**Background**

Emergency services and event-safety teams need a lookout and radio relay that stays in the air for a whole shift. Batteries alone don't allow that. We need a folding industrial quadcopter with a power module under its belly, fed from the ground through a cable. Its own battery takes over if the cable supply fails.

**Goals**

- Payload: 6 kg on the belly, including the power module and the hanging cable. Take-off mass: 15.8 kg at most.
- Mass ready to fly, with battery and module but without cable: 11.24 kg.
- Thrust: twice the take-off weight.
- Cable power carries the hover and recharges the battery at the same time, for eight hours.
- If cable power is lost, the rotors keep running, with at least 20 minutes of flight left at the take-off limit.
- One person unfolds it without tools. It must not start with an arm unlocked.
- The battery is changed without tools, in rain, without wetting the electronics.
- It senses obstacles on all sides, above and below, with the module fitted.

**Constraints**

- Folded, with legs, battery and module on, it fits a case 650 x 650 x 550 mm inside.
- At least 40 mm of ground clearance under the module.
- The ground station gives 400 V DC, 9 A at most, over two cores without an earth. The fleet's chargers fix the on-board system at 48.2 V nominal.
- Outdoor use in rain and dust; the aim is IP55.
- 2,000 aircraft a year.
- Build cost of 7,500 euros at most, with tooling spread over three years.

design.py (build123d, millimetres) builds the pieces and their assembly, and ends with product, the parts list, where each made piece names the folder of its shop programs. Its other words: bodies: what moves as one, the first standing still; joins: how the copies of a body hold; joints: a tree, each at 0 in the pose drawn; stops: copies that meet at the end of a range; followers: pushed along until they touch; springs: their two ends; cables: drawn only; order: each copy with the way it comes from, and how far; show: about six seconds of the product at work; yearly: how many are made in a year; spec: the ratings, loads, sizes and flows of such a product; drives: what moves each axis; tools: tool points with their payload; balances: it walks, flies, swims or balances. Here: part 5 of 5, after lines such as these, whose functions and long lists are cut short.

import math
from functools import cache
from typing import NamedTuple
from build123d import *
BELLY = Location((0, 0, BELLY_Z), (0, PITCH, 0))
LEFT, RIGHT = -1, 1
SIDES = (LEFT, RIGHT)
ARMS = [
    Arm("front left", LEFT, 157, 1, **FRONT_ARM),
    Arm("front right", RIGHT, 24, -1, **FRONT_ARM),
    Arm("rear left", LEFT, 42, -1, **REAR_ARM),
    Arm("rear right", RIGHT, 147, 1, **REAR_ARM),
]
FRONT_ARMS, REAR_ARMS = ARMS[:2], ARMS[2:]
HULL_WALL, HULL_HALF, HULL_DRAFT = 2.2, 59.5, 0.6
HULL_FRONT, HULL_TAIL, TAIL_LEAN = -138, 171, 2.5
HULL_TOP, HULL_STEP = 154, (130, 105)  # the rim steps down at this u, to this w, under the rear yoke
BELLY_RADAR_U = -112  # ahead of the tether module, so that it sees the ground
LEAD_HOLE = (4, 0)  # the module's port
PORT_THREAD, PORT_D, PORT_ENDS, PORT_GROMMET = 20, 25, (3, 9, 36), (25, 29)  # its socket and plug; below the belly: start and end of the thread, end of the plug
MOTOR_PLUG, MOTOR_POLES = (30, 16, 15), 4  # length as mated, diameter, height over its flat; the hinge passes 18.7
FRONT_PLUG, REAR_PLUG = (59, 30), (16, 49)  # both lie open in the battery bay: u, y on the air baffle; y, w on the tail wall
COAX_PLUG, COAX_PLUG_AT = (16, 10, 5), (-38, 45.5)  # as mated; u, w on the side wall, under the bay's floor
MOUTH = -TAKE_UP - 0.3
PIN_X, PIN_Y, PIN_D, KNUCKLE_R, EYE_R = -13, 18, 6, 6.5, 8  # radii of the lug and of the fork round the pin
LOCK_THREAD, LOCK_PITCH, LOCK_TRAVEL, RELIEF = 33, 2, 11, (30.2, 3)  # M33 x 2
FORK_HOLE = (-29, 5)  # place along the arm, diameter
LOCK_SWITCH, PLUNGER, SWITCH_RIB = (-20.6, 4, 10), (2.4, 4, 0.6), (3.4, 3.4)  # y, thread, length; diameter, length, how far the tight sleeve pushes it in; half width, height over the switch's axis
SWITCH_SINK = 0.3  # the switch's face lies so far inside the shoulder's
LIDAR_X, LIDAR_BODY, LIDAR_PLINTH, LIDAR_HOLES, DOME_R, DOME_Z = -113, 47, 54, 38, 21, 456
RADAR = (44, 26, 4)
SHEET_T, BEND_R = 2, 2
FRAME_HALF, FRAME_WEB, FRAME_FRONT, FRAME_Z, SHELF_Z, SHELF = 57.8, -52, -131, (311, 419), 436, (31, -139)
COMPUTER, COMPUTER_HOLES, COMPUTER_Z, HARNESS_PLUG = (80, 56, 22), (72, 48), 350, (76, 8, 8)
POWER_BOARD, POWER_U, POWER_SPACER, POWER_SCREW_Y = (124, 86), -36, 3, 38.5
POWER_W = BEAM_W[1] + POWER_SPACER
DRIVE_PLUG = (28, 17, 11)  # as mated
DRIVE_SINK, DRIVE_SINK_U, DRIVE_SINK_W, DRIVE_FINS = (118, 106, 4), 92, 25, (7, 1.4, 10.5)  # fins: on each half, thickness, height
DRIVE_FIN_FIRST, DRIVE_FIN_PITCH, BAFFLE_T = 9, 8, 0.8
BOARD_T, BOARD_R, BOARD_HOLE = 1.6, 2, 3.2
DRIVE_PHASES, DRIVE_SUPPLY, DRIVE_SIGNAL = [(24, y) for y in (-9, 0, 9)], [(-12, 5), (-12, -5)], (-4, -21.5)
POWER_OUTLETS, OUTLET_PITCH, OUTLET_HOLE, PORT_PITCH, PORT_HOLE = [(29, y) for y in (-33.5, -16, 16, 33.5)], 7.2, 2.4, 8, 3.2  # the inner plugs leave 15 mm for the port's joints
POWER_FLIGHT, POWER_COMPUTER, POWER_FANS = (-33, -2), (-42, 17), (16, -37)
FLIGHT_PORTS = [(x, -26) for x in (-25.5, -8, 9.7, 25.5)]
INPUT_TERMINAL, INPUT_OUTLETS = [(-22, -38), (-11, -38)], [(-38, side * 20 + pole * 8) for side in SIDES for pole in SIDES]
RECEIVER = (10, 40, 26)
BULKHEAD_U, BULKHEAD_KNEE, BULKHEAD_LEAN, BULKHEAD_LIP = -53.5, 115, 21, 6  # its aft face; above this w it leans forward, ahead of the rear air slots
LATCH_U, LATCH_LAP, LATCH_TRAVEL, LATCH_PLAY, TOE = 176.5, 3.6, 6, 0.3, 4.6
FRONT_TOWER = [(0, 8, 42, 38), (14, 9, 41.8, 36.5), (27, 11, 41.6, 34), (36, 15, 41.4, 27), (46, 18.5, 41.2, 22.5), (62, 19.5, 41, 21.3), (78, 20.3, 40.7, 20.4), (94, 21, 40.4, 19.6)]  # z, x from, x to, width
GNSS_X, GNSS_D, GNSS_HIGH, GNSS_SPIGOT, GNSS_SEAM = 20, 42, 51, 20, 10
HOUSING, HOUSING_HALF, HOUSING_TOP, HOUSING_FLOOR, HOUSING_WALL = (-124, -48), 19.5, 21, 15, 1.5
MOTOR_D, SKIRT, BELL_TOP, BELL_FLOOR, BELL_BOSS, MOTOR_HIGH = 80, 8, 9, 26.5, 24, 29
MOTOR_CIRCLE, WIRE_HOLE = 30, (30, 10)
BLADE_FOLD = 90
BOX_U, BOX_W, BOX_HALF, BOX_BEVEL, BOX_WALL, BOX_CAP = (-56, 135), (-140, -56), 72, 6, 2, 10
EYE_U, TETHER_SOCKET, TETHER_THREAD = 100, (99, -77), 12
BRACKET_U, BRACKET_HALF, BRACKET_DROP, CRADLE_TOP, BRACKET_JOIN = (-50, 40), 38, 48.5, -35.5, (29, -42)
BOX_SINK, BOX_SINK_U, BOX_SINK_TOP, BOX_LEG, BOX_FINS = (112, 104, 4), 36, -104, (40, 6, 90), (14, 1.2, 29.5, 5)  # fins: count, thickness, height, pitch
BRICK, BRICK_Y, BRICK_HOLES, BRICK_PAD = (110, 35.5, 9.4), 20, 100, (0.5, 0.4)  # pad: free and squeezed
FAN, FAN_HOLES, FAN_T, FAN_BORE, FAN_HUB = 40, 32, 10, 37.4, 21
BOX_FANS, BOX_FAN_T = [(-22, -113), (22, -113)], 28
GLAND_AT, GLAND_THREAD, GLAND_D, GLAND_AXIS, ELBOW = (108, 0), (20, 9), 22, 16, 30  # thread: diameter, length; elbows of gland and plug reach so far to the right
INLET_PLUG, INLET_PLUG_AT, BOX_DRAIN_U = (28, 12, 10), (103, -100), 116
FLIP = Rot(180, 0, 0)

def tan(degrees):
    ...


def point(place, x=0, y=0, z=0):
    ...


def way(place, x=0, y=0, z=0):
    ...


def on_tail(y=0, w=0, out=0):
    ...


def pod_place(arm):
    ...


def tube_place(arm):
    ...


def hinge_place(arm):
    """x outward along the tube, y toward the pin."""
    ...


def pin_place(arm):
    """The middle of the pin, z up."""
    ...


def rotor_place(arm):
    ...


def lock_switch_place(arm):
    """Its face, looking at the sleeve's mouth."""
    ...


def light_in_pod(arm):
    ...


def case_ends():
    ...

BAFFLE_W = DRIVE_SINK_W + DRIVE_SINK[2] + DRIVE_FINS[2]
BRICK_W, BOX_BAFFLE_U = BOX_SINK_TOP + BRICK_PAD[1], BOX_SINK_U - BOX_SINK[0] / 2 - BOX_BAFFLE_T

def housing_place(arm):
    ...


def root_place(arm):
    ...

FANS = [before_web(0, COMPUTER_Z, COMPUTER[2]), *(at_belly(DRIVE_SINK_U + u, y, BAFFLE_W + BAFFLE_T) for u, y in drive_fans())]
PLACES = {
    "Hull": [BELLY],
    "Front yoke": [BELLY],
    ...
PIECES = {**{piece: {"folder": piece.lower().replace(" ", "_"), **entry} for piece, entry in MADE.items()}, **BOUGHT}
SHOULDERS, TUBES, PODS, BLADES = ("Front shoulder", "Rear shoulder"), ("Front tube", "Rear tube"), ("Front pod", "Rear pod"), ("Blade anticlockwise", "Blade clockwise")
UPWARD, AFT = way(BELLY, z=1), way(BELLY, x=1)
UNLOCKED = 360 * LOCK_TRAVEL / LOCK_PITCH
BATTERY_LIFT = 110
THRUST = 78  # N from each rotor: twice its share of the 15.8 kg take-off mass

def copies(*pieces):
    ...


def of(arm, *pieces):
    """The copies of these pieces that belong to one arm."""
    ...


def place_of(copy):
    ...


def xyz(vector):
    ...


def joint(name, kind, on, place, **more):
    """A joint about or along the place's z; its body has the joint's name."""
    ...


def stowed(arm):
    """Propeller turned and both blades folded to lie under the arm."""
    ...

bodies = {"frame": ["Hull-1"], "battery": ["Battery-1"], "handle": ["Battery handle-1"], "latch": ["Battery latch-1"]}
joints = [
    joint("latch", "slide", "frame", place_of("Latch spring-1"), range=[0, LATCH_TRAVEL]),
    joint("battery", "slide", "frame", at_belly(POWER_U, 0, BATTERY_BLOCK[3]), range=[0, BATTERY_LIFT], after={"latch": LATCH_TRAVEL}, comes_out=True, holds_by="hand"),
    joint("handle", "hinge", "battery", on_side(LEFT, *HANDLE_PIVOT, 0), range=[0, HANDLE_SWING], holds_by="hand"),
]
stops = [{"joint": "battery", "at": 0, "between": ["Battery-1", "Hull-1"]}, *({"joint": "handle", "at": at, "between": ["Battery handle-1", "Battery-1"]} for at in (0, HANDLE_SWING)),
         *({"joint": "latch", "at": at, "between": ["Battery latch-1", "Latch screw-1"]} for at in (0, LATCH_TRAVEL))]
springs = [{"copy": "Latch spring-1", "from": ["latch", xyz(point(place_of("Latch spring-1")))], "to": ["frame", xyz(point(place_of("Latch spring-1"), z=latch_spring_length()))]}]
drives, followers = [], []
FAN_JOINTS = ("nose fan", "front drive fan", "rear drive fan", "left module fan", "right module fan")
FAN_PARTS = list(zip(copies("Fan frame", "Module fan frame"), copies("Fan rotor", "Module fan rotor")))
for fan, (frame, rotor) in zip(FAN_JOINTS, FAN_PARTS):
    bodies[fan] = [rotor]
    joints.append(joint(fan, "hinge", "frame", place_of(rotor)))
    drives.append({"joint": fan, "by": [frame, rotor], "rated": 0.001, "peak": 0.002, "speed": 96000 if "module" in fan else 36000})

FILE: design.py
for arm in ARMS:
    fold, lock, switch, rotor = (f"{arm.name} {part}" for part in ("arm", "lock", "switch", "rotor"))
    bodies[fold] = of(arm, "Arm root", "Hinge bush", "Hinge shim", "Brake ring", "Tube pin", *TUBES, *PODS, "Clamp screw", "Clamp nut", "Position light", "Satellite antenna", "Post antenna", "Housing top", "Housing bottom", "Arm antenna", "Housing screw",
                      "Motor insert", "Motor screw", "Motor base", "Motor grommet", "Stator", "Bearing outer ring", "Bearing spring")
    bodies[lock] = of(arm, "Lock sleeve", "Stop screw")
    bodies[switch] = of(arm, "Lock plunger")
    bodies[rotor] = of(arm, "Bell", "Magnet ring", "Motor shaft", "Bearing inner ring", "Bearing spacer", "Shaft washer", "Shaft screw", "Hub plate", "Hub block", "Pivot sleeve", "Pivot screw", "Blade spring", "Blade washer", "Hub screw")
    others = {name: value for other in ARMS if other.side == arm.side for name, value in stowed(other).items()}
    if arm in FRONT_ARMS:  # the rear arm folds first
        rear = REAR_ARMS[FRONT_ARMS.index(arm)]
        others |= {f"{rear.name} lock": UNLOCKED, f"{rear.name} arm": rear.fold}
    joints += [
        joint(fold, "hinge", "frame", hinge_place(arm) * Pos(PIN_X, PIN_Y, 0), range=[0, arm.fold], after={lock: UNLOCKED, **others}, holds_by=of(arm, "Friction washer", "Arm root")),  # about 2.2 N m
        joint(lock, "screw", fold, root_place(arm), pitch=LOCK_PITCH, range=[0, UNLOCKED], holds_by=of(arm, "Brake ring", "Lock sleeve")),
        joint(switch, "slide", "frame", lock_switch_place(arm), range=[0, PLUNGER[2]]),  # it breaks a twentieth of a turn from tight, with 0.02 of play on the cone
        joint(rotor, "hinge", fold, rotor_place(arm) * (FLIP if arm.spin < 0 else Location())),
    ]
    stops += [{"joint": fold, "at": at, "between": of(arm, "Arm root", *SHOULDERS)} for at in (0, arm.fold)] + [{"joint": lock, "at": 0, "between": of(arm, "Lock sleeve", *SHOULDERS)}]
    stops.append({"joint": lock, "at": UNLOCKED, "between": of(arm, "Stop screw", "Arm root")})
    followers.append({"joint": switch, "between": of(arm, "Lock plunger", "Lock sleeve"), "toward": 1})
    drives.append({"joint": rotor, "by": of(arm, "Stator", "Magnet ring"), "rated": 1.6, "peak": 3, "speed": 27600})  # 0.087 N m/A, at 18 and 35 A
    for k, blade in enumerate(of(arm, *BLADES)):
        name = f"{arm.name} blade {k + 1}"
        bodies[name] = [blade]
        joints.append(joint(name, "hinge", rotor, place_of(blade), range=[-BLADE_FOLD, BLADE_FOLD], holds_by=[of(arm, "Blade washer")[2 * k], blade]))
        stops += [{"joint": name, "at": at, "between": [blade, *of(arm, "Hub block")]} for at in (-BLADE_FOLD, BLADE_FOLD)]


def joined(how, names, hosts):
    """Each copy with its host; few hosts share the copies evenly."""
    return [[name, hosts[k * len(hosts) // len(names)], how] for k, name in enumerate(names)]


HULL, NOSE, HOODS, VENTS = copies("Hull"), copies("Nose cover"), copies("Hood left", "Hood right"), copies("Vent left", "Vent right")
joins = [
    *joined("glue", copies("Camera"), NOSE * 3 + HOODS + HULL * 2),
    *joined("glue", copies("Corner camera"), HOODS + HULL * 2),
    *joined("glue", copies("Ranger"), HOODS),
    *joined("glue", copies("Radar"), NOSE + HULL * 2),
    *joined("glue", copies("Inlet filter"), NOSE),
    *joined("glue", copies("Belly lamp"), HULL),
    *joined("glue", copies("Vent grille"), VENTS),
    *joined("glue", copies("Vent filter"), copies("Vent grille")),
    *joined("glue", copies("Module filter"), copies("Module front")),
    *joined("glue", copies("Nose seal"), HOODS),
    *joined("glue", copies("Bay seal"), HOODS),
    *joined("glue", copies("Roof seal"), HOODS[:1]),
    *joined("glue", copies("Lidar seal"), copies("Lidar")),
    *joined("glue", copies("Floor seal"), copies("Bulkhead")),
    *joined("glue", copies("Plug gasket"), copies("Bay floor")),
    *joined("glue", copies("Cheek filter"), copies("Avionics frame")),
    *joined("glue", copies("Motor plug"), copies("Air baffle") + HULL),  # by foam tape
    *joined("glue", copies("Coax plug"), HULL),  # by foam tape
    *joined("glue", copies("Inlet plug"), copies("Module case")),  # by foam tape
    *joined("snap", copies("Port grommet"), HULL),
    *joined("solder", copies("Battery plug", "Drive plug", "Belly port"), copies("Power board")),
    *joined("press", copies("Sink insert"), HULL),  # knurled, and set hot
    *joined("press", copies("Sink spacer"), copies("Drive sink")),
    *joined("press", copies("Brow insert"), NOSE),  # knurled, and set hot
    *joined("press", copies("Side limiter", "Chin limiter", "Tail nut"), HULL),
    *joined("press", copies("Shoulder dowel"), copies("Front yoke", "Rear yoke")),
    *joined("press", copies("Latch post"), copies("Rear yoke")),
    *joined("press", copies("Pin bush"), copies(*SHOULDERS)),
    *joined("press", copies("Tee pin"), copies("Tee")),
    *joined("press", copies("Frame nut", "Flight standoff"), copies("Avionics frame")),
    *joined("press", copies("Bracket nut"), copies("Belly bracket")),
    *joined("glue", copies("Strut"), copies("Tee")),
    *joined("glue", copies("Skid"), copies("Tee")),
    *joined("press", copies("Skid cap"), copies("Skid")),
    *joined("press", copies("Hinge bush"), copies("Arm root")),
    *joined("press", copies("Tube pin"), copies("Arm root")),
    *joined("glue", copies(*TUBES), copies("Arm root")),
    *joined("clamp", copies(*PODS), copies(*TUBES)),
    *joined("clamp", copies("Housing top"), copies("Front tube")),
    *joined("glue", copies("Arm antenna"), copies("Housing top")),
    *joined("glue", copies("Position light"), copies(*PODS)),
    *joined("glue", copies("Post antenna", "Satellite antenna"), copies(*PODS)),
    *joined("press", copies("Motor insert"), copies(*PODS)),  # knurled, and set hot
    *joined("snap", copies("Motor grommet"), copies("Motor base")),
    *joined("glue", copies("Stator"), copies("Motor base")),
    *joined("glue", copies("Bearing outer ring")[1::2], copies("Motor base")),  # the lower one takes the thrust; the upper one slides on its spring
    *joined("press", copies("Bearing inner ring"), copies("Motor shaft")),
    *joined("glue", copies("Magnet ring"), copies("Bell")),
    *joined("press", copies("Bell"), copies("Motor shaft")),
    *joined("glue", copies("Hub block"), copies("Hub plate")[::2]),
]


# Order of assembly; leads are soldered to boards on the bench, drawn in before each pod goes on, and plugged from above through the battery bay before its floor goes in


def put(names, direction, travel):
    return {"put": [names] if isinstance(names, str) else names, "from": xyz(Vector(direction)), "travel": travel}


def led_in(names, *moves):
    """A way in of several straight moves, from the place outward."""
    return {"put": names, "path": [xyz(move) for move in moves]}


def first(name):
    return {"put": [name]}


def fitted(names, travel=40, sign=1):
    """Steps that bring each copy in along its own z, those from one way together."""
    ways = {}
    for name in names:
        ways.setdefault(tuple(xyz(way(place_of(name), z=sign))), []).append(name)
    return [put(together, direction, travel) for direction, together in ways.items()]


def group(name, steps, direction, travel):
    return [{"group": name, "steps": steps}, put(f"@{name}", direction, travel)]


def eyes(piece, lens, *numbers):
    """Cameras with their lenses, from outside."""
    return [put([f"{piece}-{k}", f"{lens}-{k}"], way(place_of(f"{piece}-{k}"), z=1), 30) for k in numbers]


def fan_steps(k, direction):
    return [put(list(FAN_PARTS[k - 1]), direction, 30)]


def arm_steps(arm):
    out, down, up, pin_up = way(hinge_place(arm), 1), (0, 0, -1), (0, 0, 1), way(pin_place(arm), z=1)
    outer, inner, plates, washers = (of(arm, piece) for piece in ("Bearing outer ring", "Bearing inner ring", "Hub plate", "Blade washer"))
    motor = [first(*of(arm, "Motor base")), put(of(arm, "Motor grommet"), up, 10), put(of(arm, "Bearing spring"), up, 20), put([outer[0], inner[0]], up, 20), put(of(arm, "Motor shaft"), up, 40), put(of(arm, "Bearing spacer"), down, 30),
             put([outer[1], inner[1]], down, 20), put(of(arm, "Stator"), down, 30),  # the shaft's head stands on the anvil as the bell is pressed on; the motor is then run and balanced
             *group(f"{arm.name} bell", [first(*of(arm, "Bell")), put(of(arm, "Magnet ring"), up, 20)], down, 30), put(of(arm, "Shaft washer"), down, 10), put(of(arm, "Shaft screw"), down, 15)]
    pod = [first(*of(arm, *PODS)), put(of(arm, "Motor insert"), down, 10), *fitted(of(arm, "Position light"), 10), *fitted(of(arm, "Post antenna"), 100), *fitted(of(arm, "Satellite antenna"), 10),
           *fitted(of(arm, "Clamp screw"), 20), *fitted(of(arm, "Clamp nut"), 10), *group(f"{arm.name} motor", motor, down, 20), put(of(arm, "Motor screw"), down, 40)]
    root = [first(*of(arm, "Arm root")), *fitted(of(arm, "Hinge bush"), 10), put(of(arm, "Brake ring"), out, 10), put(of(arm, *TUBES), out, 40), *fitted(of(arm, "Tube pin"), 10)]
    propeller = [first(plates[0]), put(of(arm, "Pivot sleeve"), up, 15), *(put(names, down, 20) for names in (of(arm, "Hub block"), washers[::2], of(arm, *BLADES), washers[1::2], of(arm, "Blade spring"), plates[1], of(arm, "Pivot screw")))]
    steps = [*group(f"{arm.name} root", root, out, 40), *(put(of(arm, piece), way(hinge_place(arm), y=1), 20) for piece in ("Friction washer", "Hinge shim")),
             *fitted(of(arm, "Hinge pin"), 40), *(put(name, -pin_up, 12) for name in of(arm, "Disc spring", "Support washer", "Pin nut")),
             put(of(arm, "Lock sleeve"), out, arm.reach), *fitted(of(arm, "Stop screw"), 10), *group(f"{arm.name} pod", pod, out, 100)]
    if arm in FRONT_ARMS:
        steps += [*group(f"{arm.name} antenna", [first(*of(arm, "Housing top")), *fitted(of(arm, "Arm antenna"), 25)], way(housing_place(arm), z=1), 30), *fitted(of(arm, "Housing bottom"), 30), *fitted(of(arm, "Housing screw"), 30)]
    return steps + [*group(f"{arm.name} propeller", propeller, down, 20), put(of(arm, "Hub screw"), down, 20)]  # each propeller is balanced before it is fitted


def leg_steps(k):
    along = way(place_of(f"Skid-{k}"), z=1)
    leg = [first(f"Tee-{k}"), put(f"Skid-{k}", along, 200), *fitted(copies("Skid cap")[2 * k - 2:2 * k], 25), *fitted([f"Strut-{k}"], 30), *fitted([f"Tee pin-{k}"], 10)]
    return group(f"leg {k}", leg, way(place_of(f"Strut-{k}"), z=-1), 60) + fitted([f"Strut screw-{k}"])


def drive_steps():
    return [first("Drive sink-1"), *(put(copies(piece), -UPWARD, 15) for piece in ("Sink spacer", "Thermal pad", "Drive spacer", "Drive board", "Drive screw")),
            put("Air baffle-1", UPWARD, 15), *fan_steps(2, UPWARD), *fan_steps(3, UPWARD), *fitted(copies("Drive fan screw"), 30), put(copies("Motor plug")[:2], UPWARD, 15)]


def avionics_steps():
    return [first("Avionics frame-1"), *fitted(copies("Frame nut"), 10), *fitted(copies("Flight standoff"), 12, -1), *fitted(copies("Cheek filter"), 10), put(copies("Computer", "Harness plug"), (-1, 0, 0), 90), *fitted(copies("Computer screw"), 10),
            *fan_steps(1, (-1, 0, 0)), *fitted(copies("Nose fan screw"), 70), *(step for piece in ("Flight damper", "Flight board", "Flight screw") for step in fitted(copies(piece), 10)),
            put("Bulkhead-1", (1, 0, 0), 30), *fitted(copies("Bulkhead screw"), 40), *fitted(["Floor seal-1"], 10), put("Nose beam-1", (-1, 0, 0), 20), *fitted(copies("Shelf screw"), 15),
            *group("lidar", [first("Lidar seal-1"), put(["Lidar-1", "Lidar dome-1"], (0, 0, 1), 20)], (0, 0, 1), 20), *fitted(copies("Lidar screw"), 30)]


def module_steps():
    """The converter slides in from the front, before the nuts that lie ahead of its baffle."""
    loop_nuts, nuts, cradle_screws, case_screws = (copies(piece) for piece in ("Loop nut", "Module nut", "Cradle screw", "Case screw"))
    converter = [first("Module sink-1"), *(put(copies(piece), UPWARD, 25) for piece in ("Brick pad", "Converter brick", "Brick screw", "Input standoff", "Input board", "Input screw")),
                 put("Module baffle-1", -AFT, 10), *fitted(copies("Baffle screw"), 15)]
    front = [first("Module front-1"), put("Module grille-1", AFT, 15), *fitted(copies("Grille screw"), 10), put("Module filter-1", AFT, 15)]
    rear = [first("Module rear-1"), *fan_steps(4, -AFT), *fan_steps(5, -AFT), *fitted(copies("Fan screw"), 40), *fitted(copies("Fan nut"), 10)]
    loops = [step for k in (1, 2) for step in group(f"loop {k}", [first(f"Guard loop-{k}"), put(loop_nuts[2 * k - 2:2 * k], UPWARD, 12)], -UPWARD, 15)]
    return [first("Module case-1"), put("Module cradle-1", UPWARD, 10), *fitted(cradle_screws[2:], 30), *fitted(copies("Gland", "Tether eye", "Tether socket"), 20), *fitted([*nuts[2:], "Gland nut-1", "Socket nut-1"], 15),
            put("Inlet plug-1", AFT, 50), *group("converter", converter, -AFT, 150), *fitted(case_screws[4:], 15), *fitted(cradle_screws[:2], 30), *loops, *fitted(nuts[:2], 10),
            led_in(loop_nuts[4:6], UPWARD * 8, AFT * -40), led_in(loop_nuts[6:], UPWARD * 8, AFT * 50),
            *group("module front", front, -AFT, 20), *fitted(copies("Front screw"), 20), *group("module rear", rear, AFT, 40), *fitted(case_screws[:4], 15)]


def shoulder_steps(arms):
    return [step for arm in arms for step in (*fitted(of(arm, "Shoulder dowel"), 10, -1), put(of(arm, *SHOULDERS), way(hinge_place(arm), 1), 10), *fitted(of(arm, "Shoulder screw"), 30),
                                              *fitted(of(arm, "Pin bush"), 10), *fitted(of(arm, "Lock sensor", "Lock plunger"), 15))]


def vent_steps(k):
    out = way(place_of(VENTS[k - 1]), z=1)
    return group(f"vent {k}", [first(VENTS[k - 1]), put(f"Vent grille-{k}", -out, 10), put(f"Vent filter-{k}", -out, 10)], out, 10)


def hood_steps(k):
    return [first(HOODS[k - 1]), *eyes("Camera", "Camera lens", 3 + k), *eyes("Corner camera", "Corner lens", k), *fitted([f"Ranger-{k}"], 15),
            put(f"Nose seal-{k}", (-1, 0, 0), 10), put(f"Bay seal-{k}", (1, 0, 0), 10), *fitted(copies("Roof seal")[k - 1:], 10)]


nose_steps = [first(*NOSE), put(["Radar-1", *copies("Inlet filter", "Brow insert")], (1, 0, 0), 50), *eyes("Camera", "Camera lens", 1, 2, 3)]
rear_yoke_steps = [first("Rear yoke-1"), *shoulder_steps(REAR_ARMS), put("Satellite receiver-1", -AFT, 70), *fitted(copies("Receiver screw"), 15),
                   *fitted(["Latch post-1"], 15), put("Latch spring-1", UPWARD, 15), *fitted(["Battery latch-1"], 15), *fitted(copies("Latch screw"), 15)]
power_steps = [first("Power board-1"), put("Belly port-1", -UPWARD, 10), put(copies("Battery plug", "Drive plug"), UPWARD, 10)]
order = [
    first(*HULL), put([*copies("Sink insert"), "Radar-3", *copies("Motor plug")[2:]], UPWARD, HULL_TOP), *fitted(["Radar-2", "Belly lamp-1", "Port grommet-1"], 15),
    *eyes("Camera", "Camera lens", 6, 7), *eyes("Corner camera", "Corner lens", 3, 4),
    *fitted(copies("Side limiter", "Chin limiter", "Tail nut"), 10),
    *group("drives", drive_steps(), UPWARD, HULL_TOP), *fitted(copies("Sink screw"), HULL_TOP), put(copies("Cross beam"), UPWARD, HULL_TOP),
    put("Leg socket left-1", (0, -1, 0), 20), put("Leg socket right-1", (0, 1, 0), 20), *fitted(copies("Socket screw"), 20),
    put(copies("Power spacer"), UPWARD, HULL_TOP), *group("power board", power_steps, UPWARD, HULL_TOP), *fitted(copies("Floor standoff"), HULL_TOP), *fitted(copies("Coax plug"), 8),
    *group("front yoke", [first("Front yoke-1"), *shoulder_steps(FRONT_ARMS)], -AFT, 30), *fitted(copies("Chin screw"), 15),
    *group("rear yoke", rear_yoke_steps, UPWARD, 70), *fitted(copies("Yoke screw"), 15), *fitted(["Tail cover-1"], 15), *fitted(copies("Tail screw"), 20),
    *group("avionics", avionics_steps(), (0, 0, 1), 40), *fitted(copies("Side screw"), 15),
    *vent_steps(1), *vent_steps(2), *fitted(copies("Vent screw"), 15),
    *group("nose", nose_steps, (-1, 0, 0), 50), *fitted(copies("Brow screw"), 20),
    *group("left hood", hood_steps(1), (0, -1, 0), 70), put("Hood tie-1", (0, 1, 0), 125), *group("right hood", hood_steps(2), (0, 1, 0), 70), *fitted(copies("Cover screw", "Hood screw"), 12),
    *group("belly bracket", [first("Belly bracket-1"), *fitted(copies("Bracket nut"), 10)], -UPWARD, 10), *fitted(copies("Belly screw"), 60),
    *group("tether module", module_steps(), -UPWARD, 30), *fitted(copies("Bracket screw"), 15), led_in(["Belly plug-1"], UPWARD * -9, AFT * -32, Vector(0, 90, 0)),
    *leg_steps(1), *leg_steps(2), *(step for arm in ARMS for step in arm_steps(arm)),
    *group("bay floor", [first("Bay floor-1"), put("Plug gasket-1", UPWARD, 10)], UPWARD, HULL_TOP), *fitted(copies("Floor screw"), HULL_TOP),
    {**put(copies("Battery", "Battery handle"), UPWARD, BATTERY_LIFT), "aside": {"Battery latch-1": xyz(way(place_of("Latch spring-1"), z=LATCH_TRAVEL))}},
]

# Cables

RED, BLACK_WIRE, ORANGE, SIGNAL = "#b3261e silicone", "black silicone", "#e07b1a silicone", "dark grey plastic"
PHASE_D, POWER_D, LEAD_D, SHEATH_D, TETHER_D, SIGNAL_D, COAX_D, SWITCH_D = 2.8, 3.2, 3.6, 12, 2.2, 1.6, 1.2, 1


def lead(d, finish, *corners):
    """A cable along straight runs with round bends; a corner is a point of the frame, or (body, point)."""
    owners, spots = zip(*(corner if isinstance(corner[0], str) else ("frame", corner) for corner in map(tuple, corners)))
    spots = [Vector(spot) for spot in spots]
    runs = [(b - a).normalized() for a, b in zip(spots, spots[1:])]
    through = [[owners[0], xyz(spots[0]), xyz(runs[0])]]
    for owner, spot, before, after in zip(owners[1:], spots[1:], runs, runs[1:]):
        lead_in = 3.3 * d * tan(before.get_angle(after) / 2)
        through += [[owner, xyz(spot - before * lead_in), xyz(before)], [owner, xyz(spot + after * lead_in), xyz(after)]] if lead_in > 0.2 else [[owner, xyz(spot), xyz(after)]]
    return {"d": d, "finish": finish, "through": through + [[owners[-1], xyz(spots[-1]), xyz(runs[-1])]]}


def belly(u, y, w):
    return point(BELLY, u, y, w)


def on_board(copy, spot, over=0):
    """A point over a board's part side, or under the board if over is negative."""
    return point(place_of(copy), *spot, over + BOARD_T * (over >= 0))


def into_arm(arm, y, z, end):
    """From the yoke through the hinge and along the tube; y and z lie across the tube, z up."""
    body, start = f"{arm.name} arm", -arm.reach
    inside = -arm.shoulder - 22
    return [point(tube_place(arm), start + inside, y, z), point(tube_place(arm), start - 30, y, z), (body, point(tube_place(arm), start + 30, y, z)), (body, point(tube_place(arm), end, y, z))]


def bight(arm, by):
    """35 mm of spare wire or more, which the arm draws out as it folds; by sets the wires side by side."""
    if arm in FRONT_ARMS:
        return [belly(-118, arm.side * (HULL_HALF - 9.3), 20 + by), belly(-124, arm.side * 7, 20 + by)]
    return [belly(HULL_TAIL - 6.5, arm.side * (REAR_PLUG[0] + by), 75), belly(128, arm.side * (REAR_PLUG[0] + by), 80), belly(128, arm.side * (REAR_PLUG[0] + by) * 0.8, 115)]


def arm_cables(arm):
    body, board, pod_, front, side = f"{arm.name} arm", *of(arm, "Drive board"), pod_place(arm), arm in FRONT_ARMS, arm.side
    leads, hole, plug, (length, _, thick) = [], WIRE_HOLE[0], place_of(*of(arm, "Motor plug")), MOTOR_PLUG
    ahead = FRONT_PLUG[0] - POWER_U + POWER_BOARD[0] / 2 + 2  # from a front plug, under the bay's floor, to beyond the power board
    for k in (-1, 0, 1):
        y, spot = k * (PHASE_D + 0.2), DRIVE_PHASES[1 - k * side]
        pole = lambda x: point(plug, x, -k * side * MOTOR_POLES, thick / 2)
        if front:  # up round the sink's edge
            u, edge, w = DRIVE_SINK_U - 3 - y, side * (DRIVE_SINK[1] / 2 + 2.3), BAFFLE_W + BAFFLE_T + thick / 2
            run = [on_board(board, spot), on_board(board, spot, 10.5), belly(u, edge, 11), belly(u, edge, w), pole(FRONT_PLUG[0] - u)]
        else:
            run = [on_board(board, spot, PHASE_D / 2), pole(-length / 2 - 14)]
        x = hole + (0.9 if k else -1.7)  # the three lie in a triangle through the grommet
        bunched = [(body, point(tube_place(arm), x, y / 2)), (body, point(pod_, x, y / 2, -SKIRT))]
        leads += [lead(PHASE_D, BLACK_WIRE, *run, pole(-length / 2)), lead(PHASE_D, BLACK_WIRE, pole(length / 2), *[pole(ahead)] * front, *bight(arm, k * MOTOR_POLES), *into_arm(arm, y, 0, hole)[:-1], *bunched)]
    light = light_in_pod(arm)
    pin = lambda x, y=0, z=thick - 3: point(plug, x, y, z)
    down = [*along_lane(side, "front light", FRONT_PLUG[0]), pin(-length / 2 - 10, side * (FRONT_PLUG[1] - LANE_Y))] if front else [*along_lane(side, "rear light", 159), belly(160, side * 30, 23)]
    leads.append(lead(SIGNAL_D, SIGNAL, *down_from_flight_board(side), *down, pin(-length / 2 - 10), pin(-length / 2)))
    under_floor = [pin(length / 2 + 5), pin(length / 2 + 15, side * 2, 4), pin(ahead, side * 2, 4)] * front
    leads.append(lead(SIGNAL_D, SIGNAL, pin(length / 2), *under_floor, *bight(arm, 8), *into_arm(arm, 0, 4, 18), (body, point(pod_ * light, z=-9)), (body, point(pod_ * light, z=-3.5))))
    if front:
        coax, half, mast = place_of(*of(arm, "Coax plug")), COAX_PLUG[0] / 2, sum(FRONT_TOWER[-1][1:3]) / 2
        for k, (y, x, antenna, foot) in zip(SIDES, ((3, mast, "Post antenna", 52), (0, sum(HOUSING) / 2, "Arm antenna", 3))):
            pole = lambda along, inward=0: point(coax, along, k * 2, COAX_PLUG[2] / 2 + inward)
            leads.append(lead(COAX_D, SIGNAL, (COMPUTER_X, side * 36, COMPUTER_BOTTOM), (COMPUTER_X, side * 36, 304), pole(24, 8.5), pole(-half - 5, 8.5), pole(-half - 5), pole(-half)))
            leads.append(lead(COAX_D, SIGNAL, pole(half), pole(60), *bight(arm, 15), *into_arm(arm, y, 7, x), (body, point(place_of(*of(arm, antenna)), z=foot))))
    else:
        source = [point(place_of("Satellite receiver-1"), side * 6, 6, RECEIVER[0]), belly(138, side * 6, 128)]
        leads.append(lead(COAX_D, SIGNAL, *source, *into_arm(arm, 0, 7, GNSS_X), (body, point(place_of(*of(arm, "Satellite antenna")), z=-5))))
    hinge, (x, _), (y, _, long) = hinge_place(arm), FORK_HOLE, LOCK_SWITCH
    rise = [belly(-62, side * 24, 50)] if front else [*along_lane(side, "switch", 157), belly(150, side * 26, 80), belly(128, side * 26, 84), belly(128, side * 22, 115)]
    return leads + [lead(SWITCH_D, SIGNAL, *down_from_flight_board(side), *rise, point(hinge, -arm.shoulder - 22, -7), point(hinge, x, -7), point(hinge, x, y), point(hinge, MOUTH - SWITCH_SINK - long, y))]


COMPUTER_X, (COMPUTER_BOTTOM, COMPUTER_TOP) = FRAME_WEB - SHEET_T - 5, (COMPUTER_Z + side * (COMPUTER[1] / 2 + HARNESS_PLUG[1]) for side in SIDES)
UNDER_DRIVES, LANE_Y = 5.5, 43
LANES = {"switch": 41, "rear light": 42.6, "camera": 44.5, "front light": 47.5, "tail": 49.8}  # w of the leads that run aft beside the battery guides, under the bay's floor


def down_from_flight_board(side=0, port=None, drop=30):
    start = on_board("Flight board-1", FLIGHT_PORTS[-(side == RIGHT) if port is None else port], 2)
    return [start, start - Vector(0, 0, drop)]


def along_lane(side, lane, end):
    return [belly(u, side * LANE_Y, LANES[lane]) for u in (BULKHEAD_U - 10, end)]


def sensor_lead(copy, back, *corners, d=SIGNAL_D):
    """From a sensor's back, past the corners, into the computer from above or below."""
    last = Vector(corners[-1])
    return lead(d, SIGNAL, point(place_of(copy), z=back), point(place_of(copy), z=back + math.copysign(4 * d, back)), *corners, (last.X, last.Y, COMPUTER_TOP if last.Z > COMPUTER_Z else COMPUTER_BOTTOM))

def sensor_cables():
    over, under, tail = lambda y: (COMPUTER_X, y, 402), lambda y: (COMPUTER_X, y, 300), BELLY * on_tail()
    round_board = lambda y: [belly(POWER_U - POWER_BOARD[0] / 2 - 6, y, w) for w in (10, 50)]
    leads = [sensor_lead("Camera-1", -9.8, (-147, 0, 408), over(0)), sensor_lead("Radar-1", RADAR[2], (-145, 6, 398), over(6)), sensor_lead("Lidar-1", -0.01, (LIDAR_X, 0, 416), over(-7), d=3),
             sensor_lead("Belly lamp-1", -9, *round_board(0), under(0)),
             lead(SIGNAL_D, SIGNAL, point(place_of("Radar-2"), 0, RADAR[1] / 2, 2), point(tail, 0, 84, 2), point(tail, 0, 84, -24), *along_lane(LEFT, "tail", 135)[::-1], under(-20), (COMPUTER_X, -20, COMPUTER_BOTTOM)),
             sensor_lead("Radar-3", RADAR[2], belly(BELLY_RADAR_U, 8, 40), under(8)),
             lead(SIGNAL_D, SIGNAL, point(FANS[0], 0, FAN / 2, 5), point(FANS[0], 0, FAN / 2 + 26, 5), (COMPUTER_X, -14, 396), (COMPUTER_X, -14, COMPUTER_TOP))]
    for k, side in enumerate(SIDES):
        ranger = point(place_of(f"Ranger-{k + 1}"))
        loop = lambda x, y: [(x, side * y, 402), (x, side * y, 345), (x + 14, side * y, 345), (x + 14, side * y, 400)]  # so that each cover is plugged before it closes
        leads += [sensor_lead(f"Camera-{2 + k}", -9.8, (-140, side * 27, 432), *loop(-140, 27), over(side * 30)), sensor_lead(f"Camera-{4 + k}", -9.8, *loop(-112, 26), over(side * 22)),
                  sensor_lead(f"Camera-{6 + k}", -9.8, *round_board(side * 4), under(side * 4)), sensor_lead(f"Corner camera-{1 + k}", -20, (-75, side * 42, 424), *loop(-105, 46), over(side * 35)),
                  sensor_lead(f"Corner camera-{3 + k}", -20, *along_lane(side, "camera", 160)[::-1], under(side * 30)),
                  lead(SIGNAL_D, SIGNAL, ranger, (ranger.X, side * 44, ranger.Z), (-118, side * 36, 304), (COMPUTER_X, side * 26, 304), (COMPUTER_X, side * 26, COMPUTER_BOTTOM))]
    return leads


def module_cables():
    """One sheathed lead bows from the belly plug round the bracket's right side to the gland; its cores end behind the input board, whose lands are sealed after soldering."""
    (port, _), (gland, _), top, core = LEAD_HOLE, GLAND_AT, BRICK_W + BRICK[2], BOX_W[1] - GLAND_THREAD[1]
    (front, rear), start, end, bow = (BOX_SINK_U + side * (BRICK[0] / 2 - 3) for side in SIDES), PORT_THREAD / 2 - PORT_ENDS[2], BOX_W[1] + GLAND_AXIS, ELBOW + 3.4 * SHEATH_D
    leads = [lead(SHEATH_D, "black rubber", belly(port, ELBOW, start), belly(port, bow, start), belly(gland, bow, end), belly(gland, ELBOW, end))]
    for k, side in enumerate(SIDES):
        for finish, pole, wire, (x, y) in zip((RED, BLACK_WIRE), SIDES, (ORANGE, BLACK_WIRE), INPUT_OUTLETS[2 * k:]):
            u = gland + side * pole * 2
            leads.append(lead(LEAD_D, finish, belly(rear, y, top), belly(rear, y, top + 13), belly(u, side * 2, core - 13), belly(u, side * 2, core)))
            leads.append(lead(TETHER_D, wire, on_board("Input board-1", (x, y), TETHER_D / 2), on_board("Input board-1", (front - BOX_SINK_U, y), TETHER_D / 2), belly(front, y, top)))
        leads.append(lead(SIGNAL_D, SIGNAL, belly(rear, side * 5, top), belly(rear, side * 5, top + 8), belly(gland - 5, side, core - 9), belly(gland - 5, side, core)))  # trim
        socket, terminal, fan, wire = place_of("Tether socket-1"), INPUT_TERMINAL[k], BOX_FANS[k], (ORANGE, BLACK_WIRE)[k]
        (u, w), wall, half = INLET_PLUG_AT, BOX_WALL + INLET_PLUG[2] / 2 - BOX_HALF, INLET_PLUG[0] / 2
        pin = lambda along: belly(u + along, wall, w + side * 2.5)
        leads += [lead(TETHER_D, wire, point(socket, 0, side * 2.5, -14), point(socket, 0, side * 2.5, -25), belly(u + half + 9, wall + 9, TETHER_SOCKET[1] + side * 2.5), pin(half + 9), pin(half)),
                  lead(TETHER_D, wire, pin(-half), pin(-half - 10), belly(u - half - 30, wall, -70), on_board("Input board-1", terminal, 12 + side * 1.2), on_board("Input board-1", terminal)),
                  lead(SIGNAL_D, SIGNAL, belly(case_ends()[1] - 5, fan[0], fan[1] + FAN / 2), belly(case_ends()[1] - 5, fan[0], core - 12), belly(gland + 5, side, core - 9), belly(gland + 5, side, core))]
    return leads


def supply_cables():
    leads = []
    gap = (POWER_U + POWER_BOARD[0] / 2 + DRIVE_SINK_U - DRIVE_SINK[0] / 2) / 2  # between the power board and the drives
    for board, plug in zip(("Drive board-1", "Drive board-3", "Drive board-4", "Drive board-2"), PLACES["Drive plug"]):
        for d, finish, pole, spot in zip((POWER_D, POWER_D, SIGNAL_D), (RED, BLACK_WIRE, SIGNAL), (-1, 1, 0), (*DRIVE_SUPPLY, DRIVE_SIGNAL)):
            start, end = point(BELLY.inverse() * plug, DRIVE_PLUG[0] / 2, pole * OUTLET_PITCH / 2, DRIVE_PLUG[2] / 2), point(BELLY.inverse() * place_of(board), *spot)
            leads.append(lead(d, finish, belly(*start), belly(gap, start.Y, start.Z), belly(gap, start.Y, UNDER_DRIVES), belly(end.X, end.Y, UNDER_DRIVES), on_board(board, spot)))
    socket, over, beside = on_board("Power board-1", POWER_FANS), 44.5, -FAN / 2 - 1.2
    for fan, by in zip(FANS[1:], ([], [belly(DRIVE_SINK_U - 6, beside, 42), belly(gap + 12, beside, 42)])):
        start = [point(fan, -FAN / 2 - out, -12, 4) for out in (0, 7)]
        leads.append(lead(SIGNAL_D, SIGNAL, *start, *by, belly(gap - 8, POWER_FANS[1], over), socket + UPWARD * (over - POWER_W - BOARD_T), socket))
    flight, computer = (on_board("Power board-1", spot) for spot in (POWER_FLIGHT, POWER_COMPUTER))
    receiver = place_of("Satellite receiver-1")
    return leads + [lead(3, SIGNAL, *down_from_flight_board(port=1), flight + UPWARD * 14, flight), lead(4, SIGNAL, computer, computer + UPWARD * 22, (COMPUTER_X, computer.Y, COMPUTER_BOTTOM)),
                    lead(2, SIGNAL, *down_from_flight_board(port=2, drop=47), (COMPUTER_X, -10, 304), (COMPUTER_X, -10, COMPUTER_BOTTOM)),
                    lead(2, SIGNAL, *down_from_flight_board(port=2), *along_lane(RIGHT, "tail", 136), belly(136, 0, 122), point(receiver, 0, 0, RECEIVER[0] + 14), point(receiver, 0, 0, RECEIVER[0]))]


# Rails
#   400 V, 9 A: tether socket, inlet plug, input board (fuse, varistor, filter), two converter bricks. The tether has no earth core: the rail floats, on nylon standoffs.
#   42 to 54.4 V, 64 A: bricks, belly plug and port, and an ideal diode on the power board, onto the bus. The power board trims the bricks up
#     until 10 A (0.5 C) flows into the battery, the bricks give 3.2 kW or the bus stands at 54.4 V. If the flight board forbids charging, it holds the battery at 0 A, and the tether still carries the load.
#   bus, 48 V, 140 A peak: battery, battery plug, shunts, power board, four drive plugs, four drive boards at 35 A peak each.
#   There is no stop button on board: the pilot disarms the drives, and the bus is dead once battery and ground station are both off.
#   12 V, from five separately fused converters on the power board: 40 W for computer, radio and nose fan (21 W); 40 W for the sensors (23 W with the loss of their 5 V);
#     12 W for the flight board alone; 12 W for lights, drive fans and the flight board's standby, fused by branch; 12 W for the module's fans (9.4 W).
# Each drive board feeds its motor by three phase wires, through motor plug, hinge, tube and pod; the drives are sensorless and the rotors have no brake.
# The flight board commands the drives by CAN through the power board, feeds position lights and satellite receiver, reads the battery's gauge and current and the tether's voltage,
#   and arms only with all four lock switches made.
# The computer reads lidar, cameras, rangers, radars and belly lamp, passes their rail on to them, and has the four front antennas; the receiver has the two rear ones.
cables = [*module_cables(), *supply_cables(), *sensor_cables(), *(cable for arm in ARMS for cable in arm_cables(arm))]


spinning = {f"{arm.name} rotor": 1080 for arm in ARMS}
parked = {name: value + spinning.get(name, 0) for arm in ARMS for name, value in stowed(arm).items()}
show = [
    {"move": {**spinning, **dict.fromkeys(FAN_JOINTS, 1440)}, "seconds": 3, "steady": True},
    {"move": {**parked, **{f"{arm.name} lock": UNLOCKED for arm in ARMS}}, "seconds": 1.5},
    {"move": {f"{arm.name} arm": arm.fold for arm in ARMS}, "seconds": 1.5},
]

product = {
    "name": "Folding industrial quadcopter with tether power module",
    "yearly": 2000,
    "pieces": PIECES,
    "bodies": bodies,
    "joins": joins,
    "joints": joints,
    "stops": stops,
    "springs": springs,
    "followers": followers,
    "drives": drives,
    "tools": [{"on": "Belly bracket-1", "at": xyz(point(BELLY, sum(BRACKET_U) / 2, 0, -BRACKET_DROP)), "payload_kg": 6}],
    "balances": True,
    "cables": cables,
    "order": order,
    "show": show,
    "spec": {
        "grams": 9740 + 1500,  # the aircraft with its battery, and an estimate for the tether module
        "size": [None, None, 480],
        "volts": 48.2,
        "loads": [{"on": of(arm, "Motor base")[0], "newtons": THRUST, "way": [0, 0, 1]} for arm in (FRONT_ARMS[0], REAR_ARMS[0])],
    },
}
